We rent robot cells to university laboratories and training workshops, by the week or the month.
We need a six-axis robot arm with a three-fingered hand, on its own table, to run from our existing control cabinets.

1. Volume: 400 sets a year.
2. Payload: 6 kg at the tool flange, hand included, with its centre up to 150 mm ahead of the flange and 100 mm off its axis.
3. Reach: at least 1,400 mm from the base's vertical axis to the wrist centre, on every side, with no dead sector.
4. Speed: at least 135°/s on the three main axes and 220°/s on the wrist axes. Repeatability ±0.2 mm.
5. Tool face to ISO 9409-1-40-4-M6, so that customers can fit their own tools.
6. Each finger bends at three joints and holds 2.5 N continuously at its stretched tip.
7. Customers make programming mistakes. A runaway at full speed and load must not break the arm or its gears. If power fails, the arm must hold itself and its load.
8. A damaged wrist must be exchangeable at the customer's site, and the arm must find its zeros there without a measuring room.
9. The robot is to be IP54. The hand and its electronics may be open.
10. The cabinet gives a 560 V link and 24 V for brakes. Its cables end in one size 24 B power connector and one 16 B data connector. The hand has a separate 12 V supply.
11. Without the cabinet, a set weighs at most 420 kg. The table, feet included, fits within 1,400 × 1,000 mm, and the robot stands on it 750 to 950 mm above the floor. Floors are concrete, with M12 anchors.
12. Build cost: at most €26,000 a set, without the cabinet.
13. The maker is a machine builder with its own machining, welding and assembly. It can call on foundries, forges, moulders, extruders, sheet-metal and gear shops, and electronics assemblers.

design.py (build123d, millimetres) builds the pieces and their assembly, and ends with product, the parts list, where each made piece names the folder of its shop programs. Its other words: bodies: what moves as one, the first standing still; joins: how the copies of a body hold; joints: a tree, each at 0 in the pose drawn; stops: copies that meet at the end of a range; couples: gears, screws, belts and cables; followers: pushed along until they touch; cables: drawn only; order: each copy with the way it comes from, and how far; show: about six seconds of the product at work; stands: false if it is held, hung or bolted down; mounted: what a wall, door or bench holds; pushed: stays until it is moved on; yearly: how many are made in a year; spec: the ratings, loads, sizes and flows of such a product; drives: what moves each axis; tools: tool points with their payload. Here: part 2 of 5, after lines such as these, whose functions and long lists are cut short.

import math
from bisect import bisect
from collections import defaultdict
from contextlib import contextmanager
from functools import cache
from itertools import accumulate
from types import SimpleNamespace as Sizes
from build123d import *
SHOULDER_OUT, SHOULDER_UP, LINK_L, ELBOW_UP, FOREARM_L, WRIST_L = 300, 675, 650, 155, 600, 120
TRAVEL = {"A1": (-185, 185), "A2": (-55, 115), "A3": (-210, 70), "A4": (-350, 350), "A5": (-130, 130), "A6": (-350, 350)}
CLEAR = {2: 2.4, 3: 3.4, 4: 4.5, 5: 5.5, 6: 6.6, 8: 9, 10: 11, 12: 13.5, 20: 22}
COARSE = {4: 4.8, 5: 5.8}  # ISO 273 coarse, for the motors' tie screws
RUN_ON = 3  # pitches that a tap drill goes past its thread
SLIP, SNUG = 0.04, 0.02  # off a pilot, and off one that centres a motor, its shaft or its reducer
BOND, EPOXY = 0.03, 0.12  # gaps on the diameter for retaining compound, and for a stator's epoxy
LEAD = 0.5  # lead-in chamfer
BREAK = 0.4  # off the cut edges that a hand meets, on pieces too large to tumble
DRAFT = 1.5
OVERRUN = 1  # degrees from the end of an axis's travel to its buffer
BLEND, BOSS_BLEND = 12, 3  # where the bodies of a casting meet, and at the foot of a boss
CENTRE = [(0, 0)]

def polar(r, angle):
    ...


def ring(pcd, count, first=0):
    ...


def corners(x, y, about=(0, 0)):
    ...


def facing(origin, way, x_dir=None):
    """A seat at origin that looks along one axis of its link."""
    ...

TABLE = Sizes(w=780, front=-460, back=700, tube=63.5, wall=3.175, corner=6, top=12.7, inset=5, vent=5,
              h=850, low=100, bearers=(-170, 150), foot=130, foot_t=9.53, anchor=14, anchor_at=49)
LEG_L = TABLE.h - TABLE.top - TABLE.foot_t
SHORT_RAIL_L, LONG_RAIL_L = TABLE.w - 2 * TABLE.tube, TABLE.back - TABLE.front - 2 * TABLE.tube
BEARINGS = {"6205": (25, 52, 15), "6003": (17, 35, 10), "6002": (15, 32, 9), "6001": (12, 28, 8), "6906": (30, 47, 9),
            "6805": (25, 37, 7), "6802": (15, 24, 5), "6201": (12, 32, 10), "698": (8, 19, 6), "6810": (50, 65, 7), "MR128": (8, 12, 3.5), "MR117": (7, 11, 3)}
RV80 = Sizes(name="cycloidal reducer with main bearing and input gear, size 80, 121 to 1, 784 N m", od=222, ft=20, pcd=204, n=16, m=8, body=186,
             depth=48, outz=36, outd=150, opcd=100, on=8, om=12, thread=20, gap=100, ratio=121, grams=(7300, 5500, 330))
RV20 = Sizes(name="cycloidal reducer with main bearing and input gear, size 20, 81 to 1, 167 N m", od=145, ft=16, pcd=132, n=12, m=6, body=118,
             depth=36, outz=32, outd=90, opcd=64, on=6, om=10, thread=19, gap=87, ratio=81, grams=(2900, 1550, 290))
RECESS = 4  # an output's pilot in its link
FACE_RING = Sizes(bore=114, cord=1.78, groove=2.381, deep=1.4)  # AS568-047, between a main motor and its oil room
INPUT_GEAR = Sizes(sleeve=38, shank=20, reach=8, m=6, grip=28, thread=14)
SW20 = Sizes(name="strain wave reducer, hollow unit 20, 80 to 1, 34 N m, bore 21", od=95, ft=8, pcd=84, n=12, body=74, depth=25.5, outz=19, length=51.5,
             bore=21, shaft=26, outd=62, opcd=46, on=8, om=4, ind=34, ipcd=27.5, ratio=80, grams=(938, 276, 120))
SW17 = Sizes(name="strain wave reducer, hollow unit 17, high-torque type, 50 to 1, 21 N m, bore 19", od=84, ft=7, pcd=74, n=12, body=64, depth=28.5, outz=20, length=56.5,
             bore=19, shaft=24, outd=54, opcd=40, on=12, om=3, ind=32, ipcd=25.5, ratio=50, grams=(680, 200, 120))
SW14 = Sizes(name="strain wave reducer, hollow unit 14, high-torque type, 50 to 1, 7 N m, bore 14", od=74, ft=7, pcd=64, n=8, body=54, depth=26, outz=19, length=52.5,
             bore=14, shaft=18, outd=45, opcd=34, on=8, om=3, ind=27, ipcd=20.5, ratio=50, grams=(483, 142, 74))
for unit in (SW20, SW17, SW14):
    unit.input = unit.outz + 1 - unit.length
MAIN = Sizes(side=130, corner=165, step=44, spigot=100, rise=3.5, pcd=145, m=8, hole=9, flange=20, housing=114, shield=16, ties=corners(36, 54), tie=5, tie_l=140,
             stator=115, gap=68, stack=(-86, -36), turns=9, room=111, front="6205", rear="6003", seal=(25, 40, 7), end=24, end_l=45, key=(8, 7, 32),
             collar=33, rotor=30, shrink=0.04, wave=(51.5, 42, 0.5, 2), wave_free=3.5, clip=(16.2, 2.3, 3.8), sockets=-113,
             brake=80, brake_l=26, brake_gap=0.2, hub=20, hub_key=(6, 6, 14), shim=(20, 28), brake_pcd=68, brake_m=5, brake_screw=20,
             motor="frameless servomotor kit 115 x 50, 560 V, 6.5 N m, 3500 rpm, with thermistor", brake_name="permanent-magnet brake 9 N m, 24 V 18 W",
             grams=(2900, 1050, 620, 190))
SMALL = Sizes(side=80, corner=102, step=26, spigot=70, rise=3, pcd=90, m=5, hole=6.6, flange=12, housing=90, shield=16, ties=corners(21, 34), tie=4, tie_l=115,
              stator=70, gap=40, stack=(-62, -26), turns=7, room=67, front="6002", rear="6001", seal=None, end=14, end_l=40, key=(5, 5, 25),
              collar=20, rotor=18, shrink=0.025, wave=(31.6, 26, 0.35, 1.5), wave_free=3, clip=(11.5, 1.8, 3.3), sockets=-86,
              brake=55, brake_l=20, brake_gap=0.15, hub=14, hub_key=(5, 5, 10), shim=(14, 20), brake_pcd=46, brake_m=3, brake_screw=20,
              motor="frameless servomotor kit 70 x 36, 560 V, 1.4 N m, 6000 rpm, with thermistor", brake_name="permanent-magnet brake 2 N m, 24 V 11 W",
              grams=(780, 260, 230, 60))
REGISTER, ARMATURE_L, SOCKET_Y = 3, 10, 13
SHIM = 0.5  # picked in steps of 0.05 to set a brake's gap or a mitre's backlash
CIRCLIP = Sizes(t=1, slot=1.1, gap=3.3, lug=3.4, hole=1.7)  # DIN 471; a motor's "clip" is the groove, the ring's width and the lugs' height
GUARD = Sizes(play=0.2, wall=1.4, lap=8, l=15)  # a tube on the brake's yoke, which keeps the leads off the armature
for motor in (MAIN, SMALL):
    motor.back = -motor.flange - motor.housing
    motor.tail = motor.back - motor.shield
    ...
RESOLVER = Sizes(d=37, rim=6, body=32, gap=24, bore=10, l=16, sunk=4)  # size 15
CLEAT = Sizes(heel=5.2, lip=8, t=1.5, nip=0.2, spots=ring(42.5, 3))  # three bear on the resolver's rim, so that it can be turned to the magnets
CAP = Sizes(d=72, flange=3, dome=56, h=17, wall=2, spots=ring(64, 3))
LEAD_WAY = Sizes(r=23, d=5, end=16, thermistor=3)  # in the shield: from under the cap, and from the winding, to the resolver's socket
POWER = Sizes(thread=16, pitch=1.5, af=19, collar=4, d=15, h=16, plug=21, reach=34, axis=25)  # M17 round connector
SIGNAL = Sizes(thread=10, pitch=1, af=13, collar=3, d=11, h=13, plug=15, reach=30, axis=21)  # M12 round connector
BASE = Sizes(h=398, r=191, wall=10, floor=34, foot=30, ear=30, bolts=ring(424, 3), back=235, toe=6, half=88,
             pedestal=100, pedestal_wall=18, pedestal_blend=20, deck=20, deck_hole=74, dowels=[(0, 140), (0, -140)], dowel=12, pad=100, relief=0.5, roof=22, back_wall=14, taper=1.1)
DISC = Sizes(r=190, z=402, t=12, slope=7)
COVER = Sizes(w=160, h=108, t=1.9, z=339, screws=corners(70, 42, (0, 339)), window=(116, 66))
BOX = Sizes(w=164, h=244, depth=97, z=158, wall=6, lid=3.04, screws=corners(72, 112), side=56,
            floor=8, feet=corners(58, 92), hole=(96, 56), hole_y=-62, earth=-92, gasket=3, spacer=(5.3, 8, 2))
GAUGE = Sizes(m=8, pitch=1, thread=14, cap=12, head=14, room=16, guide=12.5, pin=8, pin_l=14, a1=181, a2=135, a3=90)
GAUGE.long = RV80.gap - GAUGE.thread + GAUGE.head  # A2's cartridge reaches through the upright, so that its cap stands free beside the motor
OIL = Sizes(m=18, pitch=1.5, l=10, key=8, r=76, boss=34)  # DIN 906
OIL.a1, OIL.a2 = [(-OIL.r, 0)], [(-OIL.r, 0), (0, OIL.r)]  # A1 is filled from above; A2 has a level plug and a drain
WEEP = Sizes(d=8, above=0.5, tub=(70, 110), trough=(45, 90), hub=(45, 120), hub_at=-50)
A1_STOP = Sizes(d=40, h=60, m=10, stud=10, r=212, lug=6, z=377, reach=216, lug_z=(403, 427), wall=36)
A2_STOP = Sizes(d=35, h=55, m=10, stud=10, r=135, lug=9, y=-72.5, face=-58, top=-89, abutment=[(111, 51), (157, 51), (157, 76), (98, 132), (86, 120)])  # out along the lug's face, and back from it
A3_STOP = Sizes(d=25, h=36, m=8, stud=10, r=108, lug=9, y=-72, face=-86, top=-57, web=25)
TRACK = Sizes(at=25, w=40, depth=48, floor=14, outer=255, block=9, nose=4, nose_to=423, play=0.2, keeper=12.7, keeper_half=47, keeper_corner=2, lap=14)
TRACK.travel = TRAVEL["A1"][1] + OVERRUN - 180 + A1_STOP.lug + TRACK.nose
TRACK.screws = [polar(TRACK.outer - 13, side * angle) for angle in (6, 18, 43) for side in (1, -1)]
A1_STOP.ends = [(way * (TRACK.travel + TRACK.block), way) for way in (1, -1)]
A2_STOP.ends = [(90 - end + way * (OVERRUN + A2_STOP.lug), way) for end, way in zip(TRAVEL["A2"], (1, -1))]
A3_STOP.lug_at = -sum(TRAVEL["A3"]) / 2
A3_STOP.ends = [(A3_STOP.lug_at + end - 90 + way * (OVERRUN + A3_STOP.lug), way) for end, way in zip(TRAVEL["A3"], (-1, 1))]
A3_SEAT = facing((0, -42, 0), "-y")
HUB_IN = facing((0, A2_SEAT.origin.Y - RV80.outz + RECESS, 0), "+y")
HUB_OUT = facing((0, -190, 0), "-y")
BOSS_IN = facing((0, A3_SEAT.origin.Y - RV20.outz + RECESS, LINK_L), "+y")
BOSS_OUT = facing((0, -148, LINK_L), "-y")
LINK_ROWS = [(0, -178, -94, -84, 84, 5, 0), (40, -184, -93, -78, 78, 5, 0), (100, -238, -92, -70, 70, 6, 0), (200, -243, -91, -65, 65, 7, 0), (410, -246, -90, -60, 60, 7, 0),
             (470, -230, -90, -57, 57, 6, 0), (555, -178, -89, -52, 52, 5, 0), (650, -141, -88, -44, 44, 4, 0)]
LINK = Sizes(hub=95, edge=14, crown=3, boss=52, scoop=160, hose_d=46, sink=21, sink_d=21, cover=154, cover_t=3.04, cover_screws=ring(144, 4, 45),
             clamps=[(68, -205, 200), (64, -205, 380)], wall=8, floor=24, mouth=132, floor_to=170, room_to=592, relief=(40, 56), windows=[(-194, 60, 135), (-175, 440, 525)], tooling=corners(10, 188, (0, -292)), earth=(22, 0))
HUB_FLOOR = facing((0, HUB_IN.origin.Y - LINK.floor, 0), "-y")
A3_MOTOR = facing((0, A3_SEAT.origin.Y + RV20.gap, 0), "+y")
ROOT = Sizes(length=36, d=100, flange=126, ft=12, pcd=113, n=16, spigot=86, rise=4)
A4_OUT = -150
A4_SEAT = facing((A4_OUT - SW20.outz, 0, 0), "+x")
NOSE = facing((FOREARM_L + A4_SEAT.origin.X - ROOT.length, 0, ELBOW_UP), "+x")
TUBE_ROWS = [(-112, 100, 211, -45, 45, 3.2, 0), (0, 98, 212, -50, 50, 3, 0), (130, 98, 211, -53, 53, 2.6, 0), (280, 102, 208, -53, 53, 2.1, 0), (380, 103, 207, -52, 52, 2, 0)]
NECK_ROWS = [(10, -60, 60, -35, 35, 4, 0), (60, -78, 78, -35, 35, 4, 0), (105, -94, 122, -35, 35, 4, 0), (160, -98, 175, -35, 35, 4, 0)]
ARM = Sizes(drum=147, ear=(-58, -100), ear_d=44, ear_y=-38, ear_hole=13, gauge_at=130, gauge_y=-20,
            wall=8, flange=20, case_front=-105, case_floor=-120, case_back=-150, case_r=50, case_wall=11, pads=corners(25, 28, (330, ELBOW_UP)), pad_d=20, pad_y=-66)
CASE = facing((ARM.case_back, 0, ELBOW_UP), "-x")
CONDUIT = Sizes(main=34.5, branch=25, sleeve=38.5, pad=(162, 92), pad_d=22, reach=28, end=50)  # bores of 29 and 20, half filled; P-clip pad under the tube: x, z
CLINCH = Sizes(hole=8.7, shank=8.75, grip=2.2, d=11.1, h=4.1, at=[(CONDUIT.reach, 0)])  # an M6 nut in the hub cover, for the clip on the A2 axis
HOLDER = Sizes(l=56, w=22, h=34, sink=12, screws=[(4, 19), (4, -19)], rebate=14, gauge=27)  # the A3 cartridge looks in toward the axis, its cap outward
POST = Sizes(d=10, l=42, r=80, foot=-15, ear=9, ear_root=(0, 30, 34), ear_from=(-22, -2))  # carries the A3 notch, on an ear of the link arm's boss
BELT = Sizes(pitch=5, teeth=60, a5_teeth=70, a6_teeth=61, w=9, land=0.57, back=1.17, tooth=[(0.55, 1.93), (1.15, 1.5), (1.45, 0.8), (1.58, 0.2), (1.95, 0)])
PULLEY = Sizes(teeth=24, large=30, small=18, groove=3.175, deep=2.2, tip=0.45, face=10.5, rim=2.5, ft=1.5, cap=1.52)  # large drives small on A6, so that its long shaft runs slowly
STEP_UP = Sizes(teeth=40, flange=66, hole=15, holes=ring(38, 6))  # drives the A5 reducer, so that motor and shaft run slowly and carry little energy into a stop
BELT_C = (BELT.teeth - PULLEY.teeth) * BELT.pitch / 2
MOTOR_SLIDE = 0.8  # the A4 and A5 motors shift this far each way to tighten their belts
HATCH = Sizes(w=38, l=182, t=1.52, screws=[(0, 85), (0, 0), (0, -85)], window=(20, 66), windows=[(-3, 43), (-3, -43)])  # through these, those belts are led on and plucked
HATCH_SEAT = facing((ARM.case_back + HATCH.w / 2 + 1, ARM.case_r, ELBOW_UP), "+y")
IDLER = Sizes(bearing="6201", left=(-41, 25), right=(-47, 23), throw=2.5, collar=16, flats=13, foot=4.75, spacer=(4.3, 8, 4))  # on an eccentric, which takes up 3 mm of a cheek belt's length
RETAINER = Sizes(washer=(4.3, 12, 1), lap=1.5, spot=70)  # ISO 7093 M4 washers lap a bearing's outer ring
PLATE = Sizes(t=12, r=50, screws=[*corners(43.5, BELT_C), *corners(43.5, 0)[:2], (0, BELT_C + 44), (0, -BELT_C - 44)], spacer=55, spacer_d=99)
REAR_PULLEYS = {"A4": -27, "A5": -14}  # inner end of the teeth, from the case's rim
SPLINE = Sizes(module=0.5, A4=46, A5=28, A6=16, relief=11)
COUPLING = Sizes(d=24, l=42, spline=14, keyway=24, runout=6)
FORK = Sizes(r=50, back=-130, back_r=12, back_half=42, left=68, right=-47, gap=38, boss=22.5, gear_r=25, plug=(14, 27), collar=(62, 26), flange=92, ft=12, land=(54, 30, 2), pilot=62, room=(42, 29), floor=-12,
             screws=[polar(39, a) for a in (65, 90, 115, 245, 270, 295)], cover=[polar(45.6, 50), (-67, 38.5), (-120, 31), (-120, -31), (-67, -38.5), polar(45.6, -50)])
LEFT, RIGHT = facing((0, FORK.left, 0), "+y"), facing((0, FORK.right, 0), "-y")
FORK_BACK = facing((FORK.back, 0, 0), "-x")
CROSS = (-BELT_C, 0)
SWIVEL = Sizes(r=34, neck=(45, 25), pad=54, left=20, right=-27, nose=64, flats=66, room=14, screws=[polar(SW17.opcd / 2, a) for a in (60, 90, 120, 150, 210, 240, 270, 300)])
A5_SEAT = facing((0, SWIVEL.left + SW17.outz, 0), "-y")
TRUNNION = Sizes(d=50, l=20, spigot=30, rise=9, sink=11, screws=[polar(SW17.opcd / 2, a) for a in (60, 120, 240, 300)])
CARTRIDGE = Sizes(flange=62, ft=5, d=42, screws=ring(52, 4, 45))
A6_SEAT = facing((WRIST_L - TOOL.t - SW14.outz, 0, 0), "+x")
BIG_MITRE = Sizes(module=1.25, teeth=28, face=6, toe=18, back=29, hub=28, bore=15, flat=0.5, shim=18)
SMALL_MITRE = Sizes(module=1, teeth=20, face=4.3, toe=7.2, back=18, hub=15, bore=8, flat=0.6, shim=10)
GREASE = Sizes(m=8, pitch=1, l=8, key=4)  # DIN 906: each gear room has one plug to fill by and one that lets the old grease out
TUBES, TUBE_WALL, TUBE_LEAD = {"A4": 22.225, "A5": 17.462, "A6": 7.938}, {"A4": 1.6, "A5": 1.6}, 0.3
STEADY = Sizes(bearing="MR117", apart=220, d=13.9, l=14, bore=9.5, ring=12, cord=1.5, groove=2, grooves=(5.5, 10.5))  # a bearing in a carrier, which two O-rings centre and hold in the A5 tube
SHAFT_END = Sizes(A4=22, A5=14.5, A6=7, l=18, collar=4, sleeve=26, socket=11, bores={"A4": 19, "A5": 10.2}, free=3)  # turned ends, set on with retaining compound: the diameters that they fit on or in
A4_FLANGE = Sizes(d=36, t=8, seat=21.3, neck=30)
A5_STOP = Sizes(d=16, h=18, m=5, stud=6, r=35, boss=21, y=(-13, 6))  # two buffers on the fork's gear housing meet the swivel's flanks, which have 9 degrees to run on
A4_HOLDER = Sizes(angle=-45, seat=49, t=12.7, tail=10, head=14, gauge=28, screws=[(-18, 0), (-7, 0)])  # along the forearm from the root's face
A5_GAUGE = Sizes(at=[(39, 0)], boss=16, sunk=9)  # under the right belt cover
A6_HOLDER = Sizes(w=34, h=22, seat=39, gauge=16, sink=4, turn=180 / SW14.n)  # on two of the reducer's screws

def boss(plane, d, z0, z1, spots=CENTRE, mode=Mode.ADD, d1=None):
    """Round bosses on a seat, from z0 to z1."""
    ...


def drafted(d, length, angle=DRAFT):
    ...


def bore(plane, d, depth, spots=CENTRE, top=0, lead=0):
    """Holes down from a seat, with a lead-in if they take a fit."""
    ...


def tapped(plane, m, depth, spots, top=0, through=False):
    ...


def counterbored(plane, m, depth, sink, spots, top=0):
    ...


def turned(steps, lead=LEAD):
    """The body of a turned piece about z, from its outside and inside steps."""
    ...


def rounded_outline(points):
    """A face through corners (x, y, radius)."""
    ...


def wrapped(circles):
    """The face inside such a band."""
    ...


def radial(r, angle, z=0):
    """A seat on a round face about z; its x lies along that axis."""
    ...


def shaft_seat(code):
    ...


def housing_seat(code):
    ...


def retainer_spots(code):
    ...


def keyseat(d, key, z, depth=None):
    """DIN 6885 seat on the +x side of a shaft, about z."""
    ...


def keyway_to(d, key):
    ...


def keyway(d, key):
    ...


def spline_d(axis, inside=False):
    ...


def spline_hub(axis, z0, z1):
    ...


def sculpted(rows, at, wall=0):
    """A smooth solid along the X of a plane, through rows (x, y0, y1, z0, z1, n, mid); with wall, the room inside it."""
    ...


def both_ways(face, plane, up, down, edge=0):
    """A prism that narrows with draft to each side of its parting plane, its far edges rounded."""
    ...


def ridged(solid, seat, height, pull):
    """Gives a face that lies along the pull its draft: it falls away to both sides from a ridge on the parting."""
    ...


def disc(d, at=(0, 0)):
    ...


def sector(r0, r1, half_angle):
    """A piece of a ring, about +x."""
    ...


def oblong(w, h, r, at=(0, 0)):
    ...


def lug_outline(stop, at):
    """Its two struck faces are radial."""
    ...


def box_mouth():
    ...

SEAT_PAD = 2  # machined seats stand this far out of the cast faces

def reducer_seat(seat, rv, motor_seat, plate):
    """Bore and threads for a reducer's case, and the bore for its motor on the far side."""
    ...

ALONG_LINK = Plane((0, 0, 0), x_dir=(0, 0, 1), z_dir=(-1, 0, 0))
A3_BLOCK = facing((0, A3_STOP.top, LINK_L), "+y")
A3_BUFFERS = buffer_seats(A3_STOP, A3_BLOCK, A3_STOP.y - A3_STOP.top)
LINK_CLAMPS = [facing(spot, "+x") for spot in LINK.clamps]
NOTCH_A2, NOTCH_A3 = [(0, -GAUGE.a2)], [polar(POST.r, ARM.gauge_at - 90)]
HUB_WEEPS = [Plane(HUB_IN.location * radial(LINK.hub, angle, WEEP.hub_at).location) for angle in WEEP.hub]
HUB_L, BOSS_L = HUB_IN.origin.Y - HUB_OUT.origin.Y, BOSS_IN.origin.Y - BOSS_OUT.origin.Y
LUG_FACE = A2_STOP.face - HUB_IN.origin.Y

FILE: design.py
def a3_block():
    """The wedge between the A3 buffers: their abutment."""
    edge = lambda seat, along: tuple(A3_BLOCK.to_local_coords(seat.from_local_coords((along, 0, 0))))[:2]
    (x0, y0), (x1, y1) = (edge(A3_BUFFERS[1], along) for along in (-38, A3_STOP.d / 2 + 3))
    return rounded_outline([(0, y0 - 1, 0), (x0, y0, 0), (x1, y1, 0), (0, y1 + 6, 0), (-x1, y1, 0), (-x0, y0, 0)]).face()


def post_ear():
    back, front = POST.ear_from
    ear = Solid.extrude(BOSS_IN.offset(back) * wrapped([(*NOTCH_A3[0], POST.ear), POST.ear_root]), BOSS_IN.z_dir * (front - back))
    return ridged(ridged(ear, BOSS_IN, front, (1, 0, 0)), -BOSS_IN, -back, (1, 0, 0))


@cache
def link_form():
    with BuildPart() as form:
        boss(HUB_IN, 2 * LINK.hub, -HUB_L, 0)
        fillet(form.edges().filter_by(GeomType.CIRCLE).sort_by(Axis.Y)[0], LINK.edge)
        with BuildSketch(Plane.XY.offset(LINK_L)) as head:
            Polygon((0, BOSS_IN.origin.Y), (LINK.boss, BOSS_IN.origin.Y), (LINK.boss, BOSS_OUT.origin.Y + LINK.crown), (0, BOSS_OUT.origin.Y), align=None)
            fillet(head.vertices().sort_by_distance((LINK.boss, BOSS_OUT.origin.Y, 0))[0], 5)
        revolve(axis=Axis(BOSS_IN.origin, BOSS_IN.z_dir))
        add(sculpted(LINK_ROWS, ALONG_LINK))
        fillet(form.edges(Select.NEW), BLEND)
        extrude(HUB_IN.offset(LUG_FACE) * lug_outline(A2_STOP, -90), LUG_FACE + 10, (0, -1, 0))
        extrude(A3_BLOCK * a3_block(), 38, (0, -1, 0))
        add(post_ear())
        for seat in LINK_CLAMPS:
            boss(seat, 20, -9, 0, d1=18)
            fillet(form.edges(Select.NEW), BOSS_BLEND)
    return form.part


def conduit_windows():
    return [(facing((0, y, 0), "-y"), wrapped([(0, z1 - LINK.hose_d / 2, LINK.hose_d / 2), (0, z0 + LINK.hose_d / 2, LINK.hose_d / 2)])) for y, z0, z1 in LINK.windows]


@cache
def link_room(stock=0):
    """The hollow from the hub up to the elbow boss, open at the hub's end and where the conduit passes"""
    with BuildPart() as room:
        add(sculpted(LINK_ROWS, ALONG_LINK, LINK.wall))
        split(bisect_by=Plane.XY.offset(LINK.room_to), keep=Keep.BOTTOM)
        extrude(HUB_IN * wrapped([(0, 0, LINK.hub - 2), (0, 70 - LINK.floor_to, 70)]), LINK.floor, (0, -1, 0), mode=Mode.SUBTRACT)
        boss(HUB_IN, 2 * (LINK.hub - LINK.wall - 2), 14 - HUB_L, -LINK.floor)
        boss(HUB_OUT, LINK.scoop + 16, -14, 70, mode=Mode.SUBTRACT)
        boss(HUB_OUT, LINK.mouth, -20, 5)
        boss(HUB_OUT, LINK.scoop, stock, 80)
        for seat, window in conduit_windows():
            extrude(seat * window, 75, seat.z_dir)
        boss(BOSS_IN, LINK.relief[0], -LINK.relief[1], stock)
    return room.part


def make_link_arm():
    with BuildPart() as link:
        add(link_form())
        add(link_room(), mode=Mode.SUBTRACT)
        bore(HUB_IN, RV80.outd, RECESS, lead=LEAD)
        bore(HUB_IN, CLEAR[RV80.om], LINK.floor, ring(RV80.opcd, RV80.on))
        bore(HUB_IN, CLEAR[6], LINK.floor, LINK.tooling)
        tapped(HUB_FLOOR, 6, 12, [LINK.earth])
        tapped(HUB_OUT, 5, 10, LINK.cover_screws)
        bore(HUB_IN, GAUGE.pin, GAUGE.pin_l - 1, NOTCH_A2, top=LUG_FACE)
        bore(BOSS_IN, RV20.outd, RECESS, lead=LEAD)
        bore(BOSS_OUT, CLEAR[RV20.om], BOSS_L, ring(RV20.opcd, RV20.on))
        bore(BOSS_OUT, LINK.sink_d, LINK.sink + 15, ring(RV20.opcd, RV20.on), top=15)
        for seat in A3_BUFFERS:
            tapped(seat, A3_STOP.m, A3_STOP.stud + 2, CENTRE)
        for seat in LINK_CLAMPS:
            tapped(seat, 6, 18, CENTRE, through=True)
        bore(BOSS_IN, POST.d, -POST.foot, NOTCH_A3)
        for seat in HUB_WEEPS:
            bore(seat, WEEP.d, LINK.wall + 4)
    return link.part


# ======================================================================== arm
ALONG_NECK = Plane((0, 0, 0), x_dir=(0, 0, 1), z_dir=(0, 1, 0))
ARM_PADS = facing((0, ARM.pad_y, 0), "-y")
GAUGE_SEAT = Plane((*polar(GAUGE.a3, 90 - ARM.gauge_at)[:1], ARM.gauge_y, polar(GAUGE.a3, 90 - ARM.gauge_at)[1]),
                   x_dir=(polar(1, 90 - ARM.gauge_at)[0], 0, polar(1, 90 - ARM.gauge_at)[1]), z_dir=(0, -1, 0))
ARM_OIL = Plane((0, 24, -MAIN.side / 2 - 1), x_dir=(1, 0, 0), z_dir=(0, 0, -1))
CLIP_PAD = facing((CONDUIT.pad[0], 0, CONDUIT.pad[1]), "-z")
CASE_DEPTH = ARM.case_floor - ARM.case_back
CASE_SEAT = CASE.offset(-CASE_DEPTH - SEAT_PAD)  # spot-faced in the cast floor


def case_outline(r):
    return wrapped([(0, BELT_C, r), (0, -BELT_C, r)])


@cache
def arm_form(stock=0):
    seat, lug_at = -A3_SEAT.origin.Y, 90 - A3_STOP.lug_at
    web = [(ARM.drum / 2 - 6, -A3_STOP.web), (A3_STOP.r + 8, -A3_STOP.lug), (A3_STOP.r + 8, A3_STOP.lug), (ARM.drum / 2 - 6, A3_STOP.web)]
    with BuildPart() as form:
        add(sculpted(TUBE_ROWS, Plane.XZ))
        add(sculpted(NECK_ROWS, ALONG_NECK))
        fillet(form.edges(Select.NEW), BLEND)
        boss(Plane.XZ, drafted(ARM.drum, -seat), 0, seat + stock, d1=drafted(ARM.drum, stock))
        extrude(Plane.XZ * oblong(ARM.drum + 3, ARM.drum + 3, 30), -A3_MOTOR.origin.Y - stock, taper=4)
        boss(NOSE, ROOT.flange, -ARM.flange, 0)
        boss(NOSE, 96, -ARM.flange - 14, -ARM.flange, d1=ROOT.flange)
        add(ridged(extrude(CASE * case_outline(ARM.case_r), ARM.case_back - ARM.case_front, mode=Mode.PRIVATE), facing((ARM.case_front, 0, 0), "+x"), 0, (0, 1, 0)))
        extrude(Plane.XZ * wrapped([(*ARM.ear, ARM.ear_d / 2), (ARM.ear[0] / 2, ARM.ear[1] / 2, ARM.ear_d / 2 + 2)]), -ARM.ear_y, taper=DRAFT)
        extrude(Plane.XZ.offset(-A3_STOP.face) * lug_outline(A3_STOP, lug_at), -A3_STOP.face, (0, 1, 0), taper=-DRAFT)
        extrude(Plane.XZ * rounded_outline([(*polar(r, lug_at + angle), 0) for r, angle in web]).face(), seat - SEAT_PAD, (0, -1, 0), taper=DRAFT)
        extrude(GAUGE_SEAT.offset(ARM.gauge_y) * oblong(44, HOLDER.l + 2, 6, (-10, 0)), -ARM.gauge_y, taper=DRAFT)
        boss(CLIP_PAD, CONDUIT.pad_d, -12, 0)
        boss(ARM_PADS, drafted(ARM.pad_d, -36), -36, stock, ARM.pads, d1=drafted(ARM.pad_d, stock))
        fillet(form.edges(Select.NEW), BOSS_BLEND)
    return form.part


@cache
def arm_rooms():
    """The hollow of tube and neck with the belt case behind it, and the oil room of A3"""
    with BuildPart() as room:
        add(sculpted(TUBE_ROWS, Plane.XZ, ARM.wall))
        add(sculpted(NECK_ROWS, ALONG_NECK, ARM.wall))
        split(bisect_by=Plane.YZ.offset(ARM.case_front + 1))
        split(bisect_by=NOSE.offset(-ARM.flange - 4), keep=Keep.BOTTOM)
        boss(Plane.XZ, ARM.drum - 2, -60, 60, mode=Mode.SUBTRACT)
        boss(NOSE, ROOT.spigot - 6, -ARM.flange - 10, 0)
        boss(CASE, 40, -CASE_DEPTH - 20, -CASE_DEPTH + 1)
        extrude(CASE * case_outline(ARM.case_r - ARM.case_wall), -CASE_DEPTH)
    with BuildPart() as oil:
        boss(A3_SEAT, MAIN.spigot - 6, -RV20.gap, 0)
    return room.part, oil.part


def hatch_windows():
    return [HATCH_SEAT * oblong(*HATCH.window, 8, at) for at in HATCH.windows]


def make_arm():
    with BuildPart() as arm:
        add(arm_form())
        add(arm_rooms(), mode=Mode.SUBTRACT)
        reducer_seat(A3_SEAT, RV20, A3_MOTOR, RV20.gap)
        tapped(A3_MOTOR, MAIN.m, 19, MAIN.mounts)
        bore(ARM_OIL.offset(10), OIL.m, 29)
        bore(NOSE, ROOT.spigot, ARM.flange + 10, lead=LEAD)
        tapped(NOSE, 6, 15, ring(ROOT.pcd, ROOT.n, 180 / ROOT.n))
        boss(CASE_SEAT, RETAINER.spot, 0, SEAT_PAD + 1, mode=Mode.SUBTRACT)
        bore(CASE_SEAT, housing_seat("6906"), BEARINGS["6906"][2], lead=LEAD)
        tapped(CASE_SEAT, 4, 9, retainer_spots("6906"))
        tapped(CASE, 5, 12, PLATE.screws)
        for window in hatch_windows():
            extrude(window, -ARM.case_wall - 1, mode=Mode.SUBTRACT)
        tapped(HATCH_SEAT, 4, ARM.case_wall, HATCH.screws, through=True)
        tapped(ARM_PADS, 6, 12, ARM.pads)
        tapped(CLIP_PAD, 6, 18, CENTRE, through=True)
        tapped(GAUGE_SEAT, 5, 16, HOLDER.screws)
        bore(Plane.XZ, ARM.ear_hole, -ARM.ear_y, [ARM.ear], top=-ARM.ear_y)
    return arm.part


# ======================================================================== wrist castings
def cheek_outline(grow=0):
    x, z, r = FORK.back + FORK.back_r, FORK.back_half - FORK.back_r, FORK.back_r + grow
    return wrapped([(0, 0, FORK.r + grow), (x, z, r), (x, -z, r)])


FLANK = math.degrees(math.asin((SWIVEL.r - SWIVEL.neck[1]) / SWIVEL.neck[0]))  # the swivel narrows at this angle toward its nose
A5_BUFFERS = [Plane(Rot(0, side * (FLANK - TRAVEL["A5"][1] - OVERRUN), 0) * Pos(A5_STOP.r, y, side * (SWIVEL.r + A5_STOP.h)) * Rot(90 + 90 * side, 0, 0)) for side, y in zip((1, -1), A5_STOP.y)]
FORK_SIDES = [facing((0, 0, 0), way) for way in ("+z", "-z")]
FORK_GREASE = [(CROSS[0] - 8, 0)]


def screw_land():
    """Milled out of the flange's inner face, for the heads of three screws."""
    return oblong(12, FORK.land[0], 5, (FORK.back + FORK.ft + 6, 0))


@cache
def fork_form(stock=0):
    """The fork's outside, and the gap that the swivel swings in."""
    with BuildPart() as form:
        add(both_ways(cheek_outline(1), Plane.XZ, stock - FORK.right, stock + FORK.left))
        boss(FORK_BACK, FORK.flange, -FORK.ft, 0)
    with BuildPart() as gap:
        with Locations((FORK.back + FORK.ft + FORK.land[2], 0, 0)):
            Box(200, 2 * FORK.gap, 150, align=(Align.MIN, Align.CENTER, Align.CENTER))
        extrude(Plane.XZ * wrapped([(*CROSS, FORK.gear_r), (FORK.back - 20, 0, FORK.gear_r)]), FORK.gap, both=True, mode=Mode.SUBTRACT)
        boss(LEFT, SW17.od + 12, FORK.boss - FORK.left, 0, mode=Mode.SUBTRACT)
        boss(RIGHT, FORK.collar[0], -TRUNNION.l, 0, [CROSS], Mode.SUBTRACT)
        boss(RIGHT, 2 * FORK.gear_r - 1, -FORK.collar[1], -TRUNNION.l, [CROSS], Mode.SUBTRACT, FORK.collar[0])
        for side, seat in zip(FORK_SIDES, A5_BUFFERS):
            boss(side, FORK.plug[0], 0, FORK.plug[1], FORK_GREASE, Mode.SUBTRACT)
            boss(seat, A5_STOP.boss, -FORK.gear_r, 0, mode=Mode.SUBTRACT)
    return form.part, gap.part


def about(centre, spots):
    return [(centre[0] + x, centre[1] + y) for x, y in spots]


A5_POCKET = FORK.left - A5_SEAT.origin.Y + SW17.ft


def make_fork():
    form, gap = fork_form()
    with BuildPart() as fork:
        add(form)
        add(gap, mode=Mode.SUBTRACT)
        split(bisect_by=FORK_BACK, keep=Keep.BOTTOM)
        bore(LEFT, SW17.od + 1, A5_POCKET)
        bore(LEFT, SW17.body, 14, top=-A5_POCKET, lead=LEAD)
        tapped(LEFT, 3, 14, ring(SW17.pcd, SW17.n), top=-A5_POCKET, through=True)
        bore(LEFT, CARTRIDGE.d, FORK.left - FORK.floor, [CROSS], lead=LEAD)
        tapped(LEFT, 4, 9, about(CROSS, CARTRIDGE.screws))
        bore(RIGHT, housing_seat("6810"), BEARINGS["6810"][2], lead=LEAD)
        bore(RIGHT, 60, 12)
        bore(RIGHT, TRUNNION.d + 1, TRUNNION.l, [CROSS])
        bore(RIGHT, TRUNNION.spigot, 20, [CROSS], top=-TRUNNION.l, lead=LEAD)
        tapped(RIGHT, 3, 8, about(CROSS, TRUNNION.screws), top=-TRUNNION.l)
        for side in (LEFT, RIGHT):
            tapped(side, 3, 7, FORK.cover)
        tapped(LEFT, 4, 9, [IDLER.left])
        tapped(RIGHT, 4, -FORK.right - FORK.gap, [IDLER.right], through=True)
        bore(FORK_BACK, FORK.pilot, 4, lead=LEAD)
        bore(FORK_BACK, *FORK.room)
        bore(FORK_BACK, CLEAR[5], FORK.ft, FORK.screws)
        for side in FORK_SIDES:
            extrude(side.offset(FORK.land[1]) * screw_land(), FORK.r, mode=Mode.SUBTRACT)
            bore(side, GREASE.m, 12, FORK_GREASE, top=FORK.plug[1])
        for seat in A5_BUFFERS:
            tapped(seat, A5_STOP.m, A5_STOP.stud + 2, CENTRE)
        bore(RIGHT, GAUGE.m, -FORK.right - FORK.gap, A5_GAUGE.at)
    return fork.part


SWIVEL_LEFT, SWIVEL_RIGHT = facing((0, SWIVEL.left, 0), "+y"), facing((0, SWIVEL.right, 0), "-y")
SWIVEL_NOSE = ([(0, 0), (19, 0), (19, 49), (SWIVEL.nose / 2, 55), (SWIVEL.nose / 2, 68), (SW14.od / 2, 72), (SW14.od / 2, A6_SEAT.origin.X), (0, A6_SEAT.origin.X)])
SWIVEL_BORES = [(SW14.body, SW14.depth + 0.5), (30, 42), (24, 74)]  # diameter, depth
SWIVEL_GREASE = [(facing((-SWIVEL.r, 0, 0), "-x"), 20), (facing((32, 0, 28), "+z"), 18)]  # seat, depth to the gear room
A6_SCREWS = ring(SW14.pcd, SW14.n, -A6_HOLDER.turn)


def nose_flats(nose):
    """They let the nose pass the fork's gear housing while a buffer gives."""
    for side in FORK_SIDES:
        nose = ridged(nose, side, SWIVEL.flats / 2, (0, 1, 0))
    return nose


@cache
def swivel_form(stock=0):
    nose = nose_flats(Solid.revolve(Face(Wire.make_polygon([(x, 0, r) for r, x in SWIVEL_NOSE])), 360, Axis.X))
    with BuildPart() as form:
        add(both_ways(wrapped([(0, 0, SWIVEL.r), (SWIVEL.neck[0], 0, SWIVEL.neck[1])]), Plane.XZ, -SWIVEL.right - SEAT_PAD, SWIVEL.left - SEAT_PAD, 4))
        add(nose)
        for side in (SWIVEL_LEFT, SWIVEL_RIGHT):
            boss(side, drafted(SWIVEL.pad, -5), -5, stock, d1=drafted(SWIVEL.pad, stock))
        boss(SWIVEL_RIGHT, drafted(A5_GAUGE.boss, -5), -5, stock, A5_GAUGE.at, d1=drafted(A5_GAUGE.boss, stock))
    return form.part


def make_swivel():
    with BuildPart() as swivel:
        add(swivel_form())
        boss(SWIVEL_LEFT, SW17.shaft + 5 - SLIP, 0, 0.8)
        bore(SWIVEL_LEFT, SW17.shaft + 1, 3, top=1)  # blind: a wall keeps the gears' grease from the A5 belt
        bore(SWIVEL_RIGHT, TRUNNION.spigot, SWIVEL.room - SWIVEL.right, lead=LEAD)
        bore(SWIVEL_RIGHT, CLEAR[3], 50, SWIVEL.screws)
        for k, (d, depth) in enumerate(SWIVEL_BORES):
            bore(A6_SEAT, d, depth, lead=0 if k else LEAD)
        tapped(A6_SEAT, 3, 8, A6_SCREWS)
        bore(SWIVEL_RIGHT, GAUGE.pin, A5_GAUGE.sunk, A5_GAUGE.at)
        for seat, depth in SWIVEL_GREASE:
            bore(seat, GREASE.m, depth + 2, top=2)
    return swivel.part


# ======================================================================== table
def tube_section():
    return {"type": "box", "w": TABLE.tube, "h": TABLE.tube, "wall": TABLE.wall, "r": TABLE.corner}


TUBE_VENT = facing((TABLE.tube / 2, 0, 0), "+x")  # for welding


def square_tube(length):
    with BuildPart() as tube:
        with BuildSketch():
            RectangleRounded(TABLE.tube, TABLE.tube, TABLE.corner)
            RectangleRounded(TABLE.tube - 2 * TABLE.wall, TABLE.tube - 2 * TABLE.wall, TABLE.corner - TABLE.wall, mode=Mode.SUBTRACT)
        extrude(amount=length / 2, both=True)
        bore(TUBE_VENT, TABLE.vent, TABLE.wall + 1)
    return tube.part


def make_table_leg():
    return square_tube(LEG_L)


def make_short_rail():
    return square_tube(SHORT_RAIL_L)


def make_long_rail():
    return square_tube(LONG_RAIL_L)


def sheet(outline, t, *holes):
    """A flat piece with holes (d, spots)."""
    with BuildPart() as flat_piece:
        extrude(outline, t, (0, 0, 1))
        for d, spots in holes:
            bore(Plane.XY, d, t, spots, top=t)
    return flat_piece.part


def bevelled(plate, below=False):
    """A plate with the upper edge of its outline broken, and the lower one too if that is not welded."""
    with BuildPart() as broken:
        add(plate)
        for side in (-1, 0) if below else (-1,):
            chamfer(broken.faces().sort_by(Axis.Z)[side].outer_wire().edges(), BREAK)
    return broken.part


def table_outline():
    return oblong(TABLE.back - TABLE.front - 2 * TABLE.inset, TABLE.w - 2 * TABLE.inset, 4, ((TABLE.back + TABLE.front) / 2, 0))


def make_table_top():
    return bevelled(sheet(table_outline(), TABLE.top, (CLEAR[20], BASE.bolts), (BASE.dowel, BASE.dowels)))


def make_table_foot():
    return sheet(oblong(TABLE.foot, TABLE.foot, 10), TABLE.foot_t, (TABLE.anchor, corners(TABLE.anchor_at, TABLE.anchor_at)[::2]))


# ======================================================================== covers, stops and zero marks
def make_base_cover():
    return sheet(oblong(COVER.w, COVER.h, 6, (0, COVER.z)), COVER.t, (CLEAR[6], COVER.screws))


def make_box_lid():
    return sheet(oblong(BOX.w - 4, BOX.h, 6), BOX.lid, (CLEAR[5], BOX.screws))


def make_box_gasket():
    with BuildPart() as gasket:
        add(sheet(oblong(BOX.w - 4, BOX.h, 9), BOX.gasket, (BOX.spacer[1], BOX.screws)))
        extrude(box_mouth(), BOX.gasket, (0, 0, 1), mode=Mode.SUBTRACT)
    return gasket.part


def make_hub_cover():
    return sheet(disc(LINK.cover), LINK.cover_t, (CLEAR[5], LINK.cover_screws), (CLINCH.hole, CLINCH.at))


KEEPER_R = A1_STOP.r + TRACK.w / 2 - TRACK.lap
STOP_FOOT, STOP_H = TRACK.depth - TRACK.play, TRACK.nose_to - BASE.h + TRACK.depth


def keeper_outline():
    outline = sector(KEEPER_R, TRACK.outer, TRACK.keeper_half)
    return outline.fillet_2d(TRACK.keeper_corner, outline.vertices())


def make_stop_keeper():
    return bevelled(sheet(keeper_outline(), TRACK.keeper, (CLEAR[10], TRACK.screws)), below=True)


def stop_outlines():
    """The block that slides in the track, and its nose between the column's disc and the keeper."""
    half = TRACK.w / 2 - TRACK.play
    return [Pos(-A1_STOP.r, 0) * outline for outline in (sector(A1_STOP.r - half, A1_STOP.r + half, TRACK.block), sector(DISC.r + 4, KEEPER_R - 1, TRACK.nose))]


def make_trailing_stop():
    with BuildPart() as stop:
        for outline, height in zip(stop_outlines(), (STOP_FOOT, STOP_H)):
            extrude(outline, height, (0, 0, 1))
    return stop.part


NOTCH = Sizes(w=2, deep=1)
NOTCH_PIN = ([(GAUGE.pin - BOND, 0, GAUGE.pin_l)], [])


def zero_notch(top):
    return Face(Wire.make_polygon([(0, top - NOTCH.deep), (NOTCH.w / 2, top), (-NOTCH.w / 2, top)]))


def make_notch_pin():
    with BuildPart() as pin:
        turned(NOTCH_PIN)
        extrude(Plane.YZ * zero_notch(GAUGE.pin_l), GAUGE.pin, both=True, mode=Mode.SUBTRACT)
    return pin.part


NOTCH_POST = ([(POST.d - BOND, 0, POST.l)], [])


def make_notch_post():
    with BuildPart() as post:
        turned(NOTCH_POST)
        extrude(zero_notch(POST.d / 2), POST.l, (0, 0, 1), mode=Mode.SUBTRACT)
    return post.part


A3_GAUGE, HOLDER_STEP = facing((HOLDER.w / 2, 0, HOLDER.gauge), "+x"), HOLDER.w / 2 - GAUGE.thread


def holder_outline():
    return oblong(HOLDER.w, HOLDER.l, 4)


def make_gauge_holder():
    with BuildPart() as holder:
        extrude(holder_outline(), HOLDER.h)
        counterbored(Plane.XY, 5, HOLDER.h, HOLDER.sink, HOLDER.screws, top=HOLDER.h)
        with Locations((HOLDER_STEP, 0, HOLDER.h)):  # the notch post passes here
            Box(HOLDER.w, HOLDER.l, HOLDER.rebate, align=(Align.MAX, Align.CENTER, Align.MAX), mode=Mode.SUBTRACT)
        bore(A3_GAUGE, GAUGE.m, GAUGE.thread)
    return holder.part


def a4_holder_outline():
    with BuildSketch() as outline:
        add(wrapped([(A4_HOLDER.gauge, 0, A4_HOLDER.tail / 2), (*A4_HOLDER.screws[0], A4_HOLDER.tail / 2)]))
        add(disc(A4_HOLDER.head, (A4_HOLDER.gauge, 0)))
    return outline.face()


def make_a4_gauge_holder():
    return sheet(a4_holder_outline(), A4_HOLDER.t, (CLEAR[4], A4_HOLDER.screws), (GAUGE.m, [(A4_HOLDER.gauge, 0)]))


A6_GAUGE = radial(A6_HOLDER.seat, 0, A6_HOLDER.gauge)


def a6_holder_outline():
    with BuildSketch() as outline:
        Rectangle(A6_HOLDER.seat, A6_HOLDER.w, align=(Align.MIN, Align.CENTER))
        Circle(SW14.body / 2 + 0.2, mode=Mode.SUBTRACT)
        fillet(outline.vertices(), 1.5)
    return outline.face()


def make_a6_gauge_holder():
    with BuildPart() as holder:
        extrude(a6_holder_outline(), A6_HOLDER.h)
        counterbored(Plane.XY, 3, A6_HOLDER.h, A6_HOLDER.sink, A6_SCREWS[:2], top=A6_HOLDER.h)
        bore(A6_GAUGE, GAUGE.m, GAUGE.thread)
    return holder.part

# ======================================================================== servomotors
def housing_outline(motor):
    """Square, with a step out of each corner for the flange's screws."""
    a, b = motor.side / 2, motor.step
    quarter = [(a, b, 2), (b, b, 0.08 * motor.side / 2), (b, a, 2)]
    return [(x * math.cos(t) - y * math.sin(t), x * math.sin(t) + y * math.cos(t), r) for t in (0, math.pi / 2, math.pi, 1.5 * math.pi) for x, y, r in quarter]


def flange_bores(motor):
    seat, neck = motor.wave_at + motor.wave[3], motor.rise - (motor.seal[2] if motor.seal else 3)
    return [(housing_seat(motor.front), motor.front_at, seat), (motor.wave[1], seat, neck), (motor.seal[1] if motor.seal else BEARINGS[motor.front][0] + 1, neck, motor.rise)]


def flange_steps(motor):
    return [(motor.stator - SNUG, motor.front_at, -motor.flange), (motor.corner, -motor.flange, 0), (motor.spigot - SNUG, 0, motor.rise)], flange_bores(motor)


def motor_flange(motor):
    with BuildPart() as flange:
        turned(flange_steps(motor))
        Box(motor.side, motor.side, 100, mode=Mode.INTERSECT)
        bore(Plane.XY, motor.hole, motor.flange, motor.mounts)
        if motor.seal:
            outer, inner = (Wire.make_circle((FACE_RING.bore + FACE_RING.cord + side * FACE_RING.groove) / 2) for side in (1, -1))
            extrude(Face(outer, [inner]), FACE_RING.deep, (0, 0, -1), mode=Mode.SUBTRACT)
        tapped(facing((0, 0, -motor.flange), "-z"), motor.tie, motor.flange, motor.ties, through=True)
    return flange.part


def housing_bores(motor):
    return [(motor.room, motor.back, motor.stack[0]), (motor.stator, motor.stack[0], -motor.flange)]


def power_face(motor):
    return facing((motor.side / 2, SOCKET_Y, motor.sockets), "+x")


def signal_face(motor):
    return facing((motor.side / 2, -SOCKET_Y, motor.back - motor.shield / 2), "+x")


def motor_housing(motor):
    outline = rounded_outline(housing_outline(motor))
    with BuildPart() as housing:
        extrude(Plane.XY.offset(motor.back) * outline, motor.housing)
        for (d, z0, z1), end in zip(housing_bores(motor), (facing((0, 0, motor.back), "-z"), Plane.XY.offset(-motor.flange))):
            bore(end, d, z1 - z0, lead=LEAD)
        bore(Plane.XY, COARSE[motor.tie], motor.housing, motor.ties, top=-motor.flange)
        bore(power_face(motor), POWER.thread, 20)
    return housing.part


def shield_bores(motor):
    pocket = motor.tail + RESOLVER.sunk
    return [(RESOLVER.d, motor.tail, pocket), (BEARINGS[motor.rear][1] - 5, pocket, motor.rear_at), (housing_seat(motor.rear), motor.rear_at, motor.back + REGISTER)]


def shield_tail(motor):
    return facing((0, 0, motor.tail), "-z")


def lead_way(motor):
    """Where the resolver's lead and the thermistor's meet the passage behind the socket."""
    return [(math.sqrt(r ** 2 - SOCKET_Y ** 2), -SOCKET_Y) for r in (LEAD_WAY.r, motor.earth[0][1])]


SOCKET_L = 5  # a socket's thread


def motor_shield(motor):
    outline = rounded_outline(housing_outline(motor))
    with BuildPart() as shield:
        extrude(Plane.XY.offset(motor.tail) * outline, motor.shield)
        boss(Plane.XY, motor.room - SNUG, motor.back, motor.back + REGISTER)
        for d, z0, z1 in shield_bores(motor):
            boss(Plane.XY, d, z0, z1, mode=Mode.SUBTRACT)
        bore(Plane.XY, housing_seat(motor.rear), 1, top=motor.back + REGISTER, lead=LEAD)
        bore(shield_tail(motor), RESOLVER.d, 1, lead=LEAD)
        bore(shield_tail(motor), CLEAR[motor.tie], motor.shield, motor.ties)
        counterbored(shield_tail(motor), motor.brake_m, motor.shield + REGISTER, motor.brake_m + 1, motor.brake_spots)
        tapped(shield_tail(motor), 3, 8, CAP.spots + CLEAT.spots)
        tapped(Plane.XY, 3, 6, motor.earth, top=motor.back + REGISTER)
        resolver, thermistor = lead_way(motor)
        bore(shield_tail(motor), LEAD_WAY.d, motor.shield / 2, [(resolver[0], SOCKET_Y)])
        bore(Plane.XY, LEAD_WAY.thermistor, REGISTER + motor.shield / 2, [thermistor], top=motor.back + REGISTER)
        for d, depth in ((SIGNAL.thread, SOCKET_L + 2), (SIGNAL.thread - SIGNAL.pitch, SOCKET_L + 2 + RUN_ON * SIGNAL.pitch), (LEAD_WAY.d, motor.side / 2 - LEAD_WAY.end)):
            bore(signal_face(motor), d, depth)
    return shield.part


def shaft_steps(motor):
    resolver, shoulder, hub = motor.tail + RESOLVER.sunk, motor.back + REGISTER, brake_face(motor) + ARMATURE_L + SHIM
    return ([(RESOLVER.bore - BOND, resolver - RESOLVER.l, resolver), (shaft_seat(motor.rear), resolver, shoulder), (motor.hub - BOND, shoulder, hub),
             (motor.rotor + motor.shrink, hub, motor.stack[1]), (motor.collar, motor.stack[1], motor.front_at),
             (shaft_seat(motor.front), motor.front_at, motor.rise), (motor.end - BOND, motor.rise, motor.end_l)], [])


def clip_groove(motor):
    return motor.clip[0], motor.rear_at - CIRCLIP.slot, motor.rear_at


def brake_face(motor):
    return motor.back + REGISTER + motor.brake_l + motor.brake_gap


def key_z(motor):
    return motor.end_l - 2 - motor.key[2] / 2


def hub_key_z(motor):
    return brake_face(motor) + ARMATURE_L - 1 - motor.hub_key[2] / 2


def motor_shaft(motor):
    with BuildPart() as shaft:
        turned(shaft_steps(motor))
        d, z0, z1 = clip_groove(motor)
        extrude(Plane.XY.offset(z0) * Face(Wire.make_circle(motor.hub), [Wire.make_circle(d / 2)]), z1 - z0, (0, 0, 1), mode=Mode.SUBTRACT)
        keyseat(motor.end, motor.key, key_z(motor))
        keyseat(motor.hub, motor.hub_key, hub_key_z(motor))
        if motor is MAIN:
            tapped(Plane.XY, INPUT_GEAR.m, INPUT_GEAR.thread, CENTRE, top=motor.end_l)
    return shaft.part


def guard_section(motor):
    return {"type": "tube", "d": motor.brake + GUARD.play + 2 * GUARD.wall, "wall": GUARD.wall}


def brake_guard(motor):
    return sheet(disc(guard_section(motor)["d"]), GUARD.l, (motor.brake + GUARD.play, CENTRE))


def make_main_motor_flange():
    return motor_flange(MAIN)


def make_main_motor_housing():
    return motor_housing(MAIN)


def make_main_motor_shield():
    return motor_shield(MAIN)


def make_main_motor_shaft():
    return motor_shaft(MAIN)


def make_main_motor_guard():
    return brake_guard(MAIN)


def make_wrist_motor_flange():
    return motor_flange(SMALL)


def make_wrist_motor_housing():
    return motor_housing(SMALL)


def make_wrist_motor_shield():
    return motor_shield(SMALL)


def make_wrist_motor_shaft():
    return motor_shaft(SMALL)


def make_wrist_motor_guard():
    return brake_guard(SMALL)


def cap_hollow():
    with BuildPart() as hollow:
        boss(Plane.XY, CAP.dome - 2 * CAP.wall, 0, CAP.h - CAP.wall, d1=drafted(CAP.dome - 2 * CAP.wall, CAP.h))
        fillet(hollow.edges().sort_by(Axis.Z)[-1], 1)
        boss(Plane.XY, CLEAR[3], 0, CAP.flange, CAP.spots)
    return hollow.part


def make_motor_cap():
    with BuildPart() as cap:
        boss(Plane.XY, CAP.d, 0, CAP.flange, d1=drafted(CAP.d, CAP.flange))
        boss(Plane.XY, CAP.dome, 0, CAP.h, d1=drafted(CAP.dome, CAP.h))
        fillet(cap.edges().sort_by(Axis.Z)[-1], CAP.wall + 1)
        fillet(cap.edges().filter_by(GeomType.CIRCLE).group_by(Axis.Z)[1].sort_by(SortBy.RADIUS)[0], 1)
        add(cap_hollow(), mode=Mode.SUBTRACT)
    return cap.part


# ======================================================================== belt case
SIDE_MOTORS = {"A4": (0, -BELT_C), "A5": (0, BELT_C)}


def plate_outline():
    return case_outline(PLATE.r)


def make_motor_plate():
    """Carries the three wrist motors, the outer two with room to shift."""
    bearing = BEARINGS["6805"]
    with BuildPart() as plate:
        extrude(plate_outline(), PLATE.t, (0, 0, 1))
        back = Plane.XY.offset(PLATE.t)
        bore(back, SMALL.spigot + 2 * MOTOR_SLIDE, PLATE.t, SIDE_MOTORS.values(), lead=LEAD)
        bore(back, bearing[1] - 5, PLATE.t)
        bore(back, SMALL.spigot, 3, lead=LEAD)
        bore(facing((0, 0, 0), "-z"), housing_seat("6805"), bearing[2], lead=LEAD)
        tapped(facing((0, 0, 0), "-z"), 4, PLATE.t, retainer_spots("6805"), through=True)
        counterbored(back, 5, PLATE.t, 5.5, PLATE.screws)
        tapped(back, 5, PLATE.t, [spot for at in (*SIDE_MOTORS.values(), (0, 0)) for spot in about(at, SMALL.mounts)], through=True)
    return plate.part


SPACER = ([(SMALL.spigot - SLIP, -2.5, 0), (PLATE.spacer_d, 0, PLATE.spacer)], [(56, -2.5, PLATE.spacer - 4), (SMALL.spigot, PLATE.spacer - 4, PLATE.spacer)])


def make_motor_spacer():
    with BuildPart() as spacer:
        turned(SPACER)
        bore(Plane.XY, CLEAR[5], PLATE.spacer, SMALL.mounts, top=PLATE.spacer)
    return spacer.part


def make_belt_hatch():
    return sheet(oblong(HATCH.w, HATCH.l, 6), HATCH.t, (CLEAR[4], HATCH.screws))


def pitch_r(teeth):
    return teeth * BELT.pitch / (2 * math.pi)


def pulley_steps(teeth):
    """A pulley's teeth run from z = 0 to its face width, its flange lies below."""
    od = round(2 * (pitch_r(teeth) - BELT.land), 2)
    return [(round(od + 2 * PULLEY.rim), -PULLEY.ft, 0), (od, 0, PULLEY.face)]


def groove_r(teeth):
    return pulley_steps(teeth)[1][0] / 2 - PULLEY.deep + PULLEY.groove / 2


SMALL_KEY, MID_KEY = (2, 2, 10), (5, 5, 10)
PULLEY_BODY = pulley_steps(PULLEY.teeth)
MOTOR_PULLEY = (PULLEY_BODY, [(SMALL.end, -PULLEY.ft, PULLEY.face)])
STEP_UP_PULLEY = ([(STEP_UP.flange, -PULLEY.ft, 0), pulley_steps(STEP_UP.teeth)[1]], MOTOR_PULLEY[1])
CROSS_HUB = 3.5
CROSS_PULLEY, SWIVEL_PULLEY = (([(11.4, -CROSS_HUB, -PULLEY.ft), *pulley_steps(teeth)], [(SMALL_MITRE.bore, -CROSS_HUB, PULLEY.face)]) for teeth in (PULLEY.large, PULLEY.small))
INPUT_PULLEY = ([(PULLEY_BODY[0][0], -2.5, 0), PULLEY_BODY[1]], [(SW17.ind, -2.5, -1), (SW17.bore - 1, -1, PULLEY.face)])
A4_HUB = REAR_PULLEYS["A4"] + CASE_SEAT.origin.X - ARM.case_back
A4_PULLEY = ([(shaft_seat("6906"), -A4_HUB - 9, -A4_HUB), (34, -A4_HUB, -PULLEY.ft), *PULLEY_BODY], [(spline_d("A4", True), -A4_HUB - 9, PULLEY.face)])
A5_HUB = -REAR_PULLEYS["A5"]
A5_PULLEY = ([*PULLEY_BODY, (28, PULLEY.face, A5_HUB), (shaft_seat("6805"), A5_HUB, A5_HUB + 7)], [(spline_d("A5", True), -PULLEY.ft, A5_HUB + 7)])


def pulley_body(steps, teeth=PULLEY.teeth):
    turned(steps)
    od = pulley_steps(teeth)[1][0]
    with BuildSketch() as toothed:
        Circle(od / 2)
        with PolarLocations(groove_r(teeth), teeth):
            Circle(PULLEY.groove / 2, mode=Mode.SUBTRACT)
        fillet(toothed.vertices(), PULLEY.tip)
    extrude(Face(Wire.make_circle(od), [toothed.wire()]), PULLEY.face, (0, 0, 1), mode=Mode.SUBTRACT)


def make_motor_pulley():
    with BuildPart() as pulley:
        pulley_body(MOTOR_PULLEY)
        keyway(SMALL.end, MID_KEY)
    return pulley.part


def make_step_up_pulley():
    with BuildPart() as pulley:
        pulley_body(STEP_UP_PULLEY, STEP_UP.teeth)
        bore(Plane.XY, STEP_UP.hole, PULLEY.face + PULLEY.ft, STEP_UP.holes, top=PULLEY.face)
        keyway(SMALL.end, MID_KEY)
    return pulley.part


def a6_pulley(steps, teeth):
    with BuildPart() as pulley:
        pulley_body(steps, teeth)
        keyway(SMALL_MITRE.bore, SMALL_KEY)
    return pulley.part


def make_cross_pulley():
    return a6_pulley(CROSS_PULLEY, PULLEY.large)


def make_swivel_pulley():
    return a6_pulley(SWIVEL_PULLEY, PULLEY.small)


def pulley_cap(teeth):
    """Holds a pulley on its cross shaft and is its outer flange; with it off, the belt slides off."""
    return sheet(disc(pulley_steps(teeth)[0][0]), PULLEY.cap, (CLEAR[3], CENTRE))


def make_pulley_cap():
    return pulley_cap(PULLEY.large)


def make_swivel_pulley_cap():
    return pulley_cap(PULLEY.small)


ECCENTRIC = ([(IDLER.collar, 0, IDLER.foot), (shaft_seat(IDLER.bearing), IDLER.foot, IDLER.foot + BEARINGS[IDLER.bearing][2])], [])
ECCENTRIC_L = ECCENTRIC[0][-1][2]


def make_idler_eccentric():
    with BuildPart() as eccentric:
        turned(ECCENTRIC)
        Box(IDLER.flats, 40, 40, mode=Mode.INTERSECT)
        bore(Plane.XY, CLEAR[4], ECCENTRIC_L, [(0, -IDLER.throw)], top=ECCENTRIC_L)
    return eccentric.part


def make_input_pulley():
    with BuildPart() as pulley:
        pulley_body(INPUT_PULLEY)
        bore(Plane.XY, CLEAR[3], PULLEY.face + 1, ring(SW17.ipcd, 6), top=PULLEY.face)
    return pulley.part


def make_a4_pulley():
    with BuildPart() as pulley:
        pulley_body(A4_PULLEY)
        spline_hub("A4", -20, 30)
    return pulley.part


def make_a5_pulley():
    with BuildPart() as pulley:
        pulley_body(A5_PULLEY)
        spline_hub("A5", -20, 30)
    return pulley.part


COUPLING_STEPS = ([(COUPLING.d, 0, COUPLING.l)], [(SMALL.end, 0, COUPLING.l - COUPLING.spline), (spline_d("A6", True), COUPLING.l - COUPLING.spline, COUPLING.l)])
COUPLING_RUNOUT = facing((COUPLING.d / 2, 0, COUPLING.keyway), "+x", (0, 0, 1))  # the hub shuts its key in; the blind keyway ends in a cross hole


def make_a6_coupling():
    with BuildPart() as coupling:
        turned(COUPLING_STEPS)
        spline_hub("A6", COUPLING.l - COUPLING.spline, COUPLING.l)
        Box(keyway_to(SMALL.end, SMALL.key), SMALL.key[0], COUPLING.keyway, align=(Align.MIN, Align.CENTER, Align.MIN), mode=Mode.SUBTRACT)
        bore(COUPLING_RUNOUT, COUPLING.runout, COUPLING.d / 2)
    return coupling.part


# ======================================================================== drive shafts, along z from the wrist centre
CASE_Z = ARM.case_back - FOREARM_L
A6_MOTOR_Z = CASE_Z - PLATE.t - PLATE.spacer
A4_INPUT = A4_SEAT.origin.X + SW20.input
BIG_BACK, SMALL_BACK = CROSS[0] - BIG_MITRE.back, CROSS[0] - SMALL_MITRE.back
SPLINED = {"A4": (CASE_Z - REAR_PULLEYS["A4"] - PULLEY.face, 24), "A5": (CASE_Z - 7, 24), "A6": (A6_MOTOR_Z + SMALL.end_l + 1, 15)}  # rear end, length


def spline_span(axis):
    z, length = SPLINED[axis]
    return z, z + length


def splined_end(axis):
    """Steps of a shaft's rear end: A4's is a sleeve over its tube, A5's has a spigot and A6's a socket."""
    z0, joint, fit_d = SPLINED[axis][0], REAR_JOINT[axis], getattr(SHAFT_END, axis)
    teeth, end = (spline_d(axis), z0, joint - SHAFT_END.collar), joint + SHAFT_END.l
    if axis == "A4":
        return [teeth, (SHAFT_END.sleeve, teeth[2], end)], [(SHAFT_END.bores[axis], z0, joint), (fit_d, joint, end)]
    if axis == "A5":
        return [teeth, (TUBES[axis], teeth[2], joint), (fit_d - BOND, joint, end)], [(SHAFT_END.bores[axis], z0, end)]
    return [teeth, (SHAFT_END.socket, teeth[2], end)], []


def socketed_tube(axis):
    z0, z1, fit_d, deep = REAR_JOINT[axis], FRONT_JOINT[axis], getattr(SHAFT_END, axis), SHAFT_END.l + 2
    return [(TUBES[axis], z0, z1)], [(fit_d, z0, z0 + deep), (TUBES[axis] - 2 * TUBE_WALL[axis], z0 + deep, z1 - deep), (fit_d, z1 - deep, z1)]


def front_spigot(axis):
    joint = FRONT_JOINT[axis]
    return [(getattr(SHAFT_END, axis) - BOND, joint - SHAFT_END.l, joint), (TUBES[axis], joint, joint + SHAFT_END.collar)]


INSIDE_A5 = SHAFT_END.l + SHAFT_END.free + SHAFT_END.collar  # the A6 bar lies between the spigots of A5's two ends, and its own ends pass through them
REAR_JOINT = {axis: spline_span(axis)[1] + SPLINE.relief + SHAFT_END.collar for axis in ("A4", "A5")}
FRONT_JOINT = {"A5": A4_OUT + 2 - SHAFT_END.collar}
REAR_JOINT["A6"], FRONT_JOINT["A6"] = REAR_JOINT["A5"] + INSIDE_A5, FRONT_JOINT["A5"] - INSIDE_A5
A4_NECK, A5_FRONT, A6_BEARING = A4_INPUT - A4_FLANGE.neck, CROSS[0] - BIG_MITRE.toe, SMALL_BACK - BEARINGS["MR128"][2]
A4_SHAFT = ([(SHAFT_END.A4 - BOND, REAR_JOINT["A4"], REAR_JOINT["A4"] + SHAFT_END.l + 2), (TUBES["A4"], REAR_JOINT["A4"] + SHAFT_END.l + 2, A4_NECK), (A4_FLANGE.seat - BOND, A4_NECK, A4_INPUT - 0.5)],
            [(TUBES["A4"] - 2 * TUBE_WALL["A4"], REAR_JOINT["A4"], A4_INPUT - 0.5)])
A5_SHAFT = socketed_tube("A5")
STEADIES = [(REAR_JOINT["A6"] + FRONT_JOINT["A6"] + way * STEADY.apart) / 2 for way in (-1, 1)]  # the shoulders that their bearings stop on
A6_SHAFT = ([(shaft_seat(STEADY.bearing), REAR_JOINT["A6"], STEADIES[0]), (TUBES["A6"], *STEADIES), (shaft_seat(STEADY.bearing), STEADIES[1], FRONT_JOINT["A6"])], [])
A5_END = ([*front_spigot("A5"), (shaft_seat("6802"), FRONT_JOINT["A5"] + SHAFT_END.collar, A5_FRONT)],
          [(SHAFT_END.bores["A5"], FRONT_JOINT["A5"] - SHAFT_END.l, A6_BEARING), (housing_seat("MR128"), A6_BEARING, A5_FRONT)])
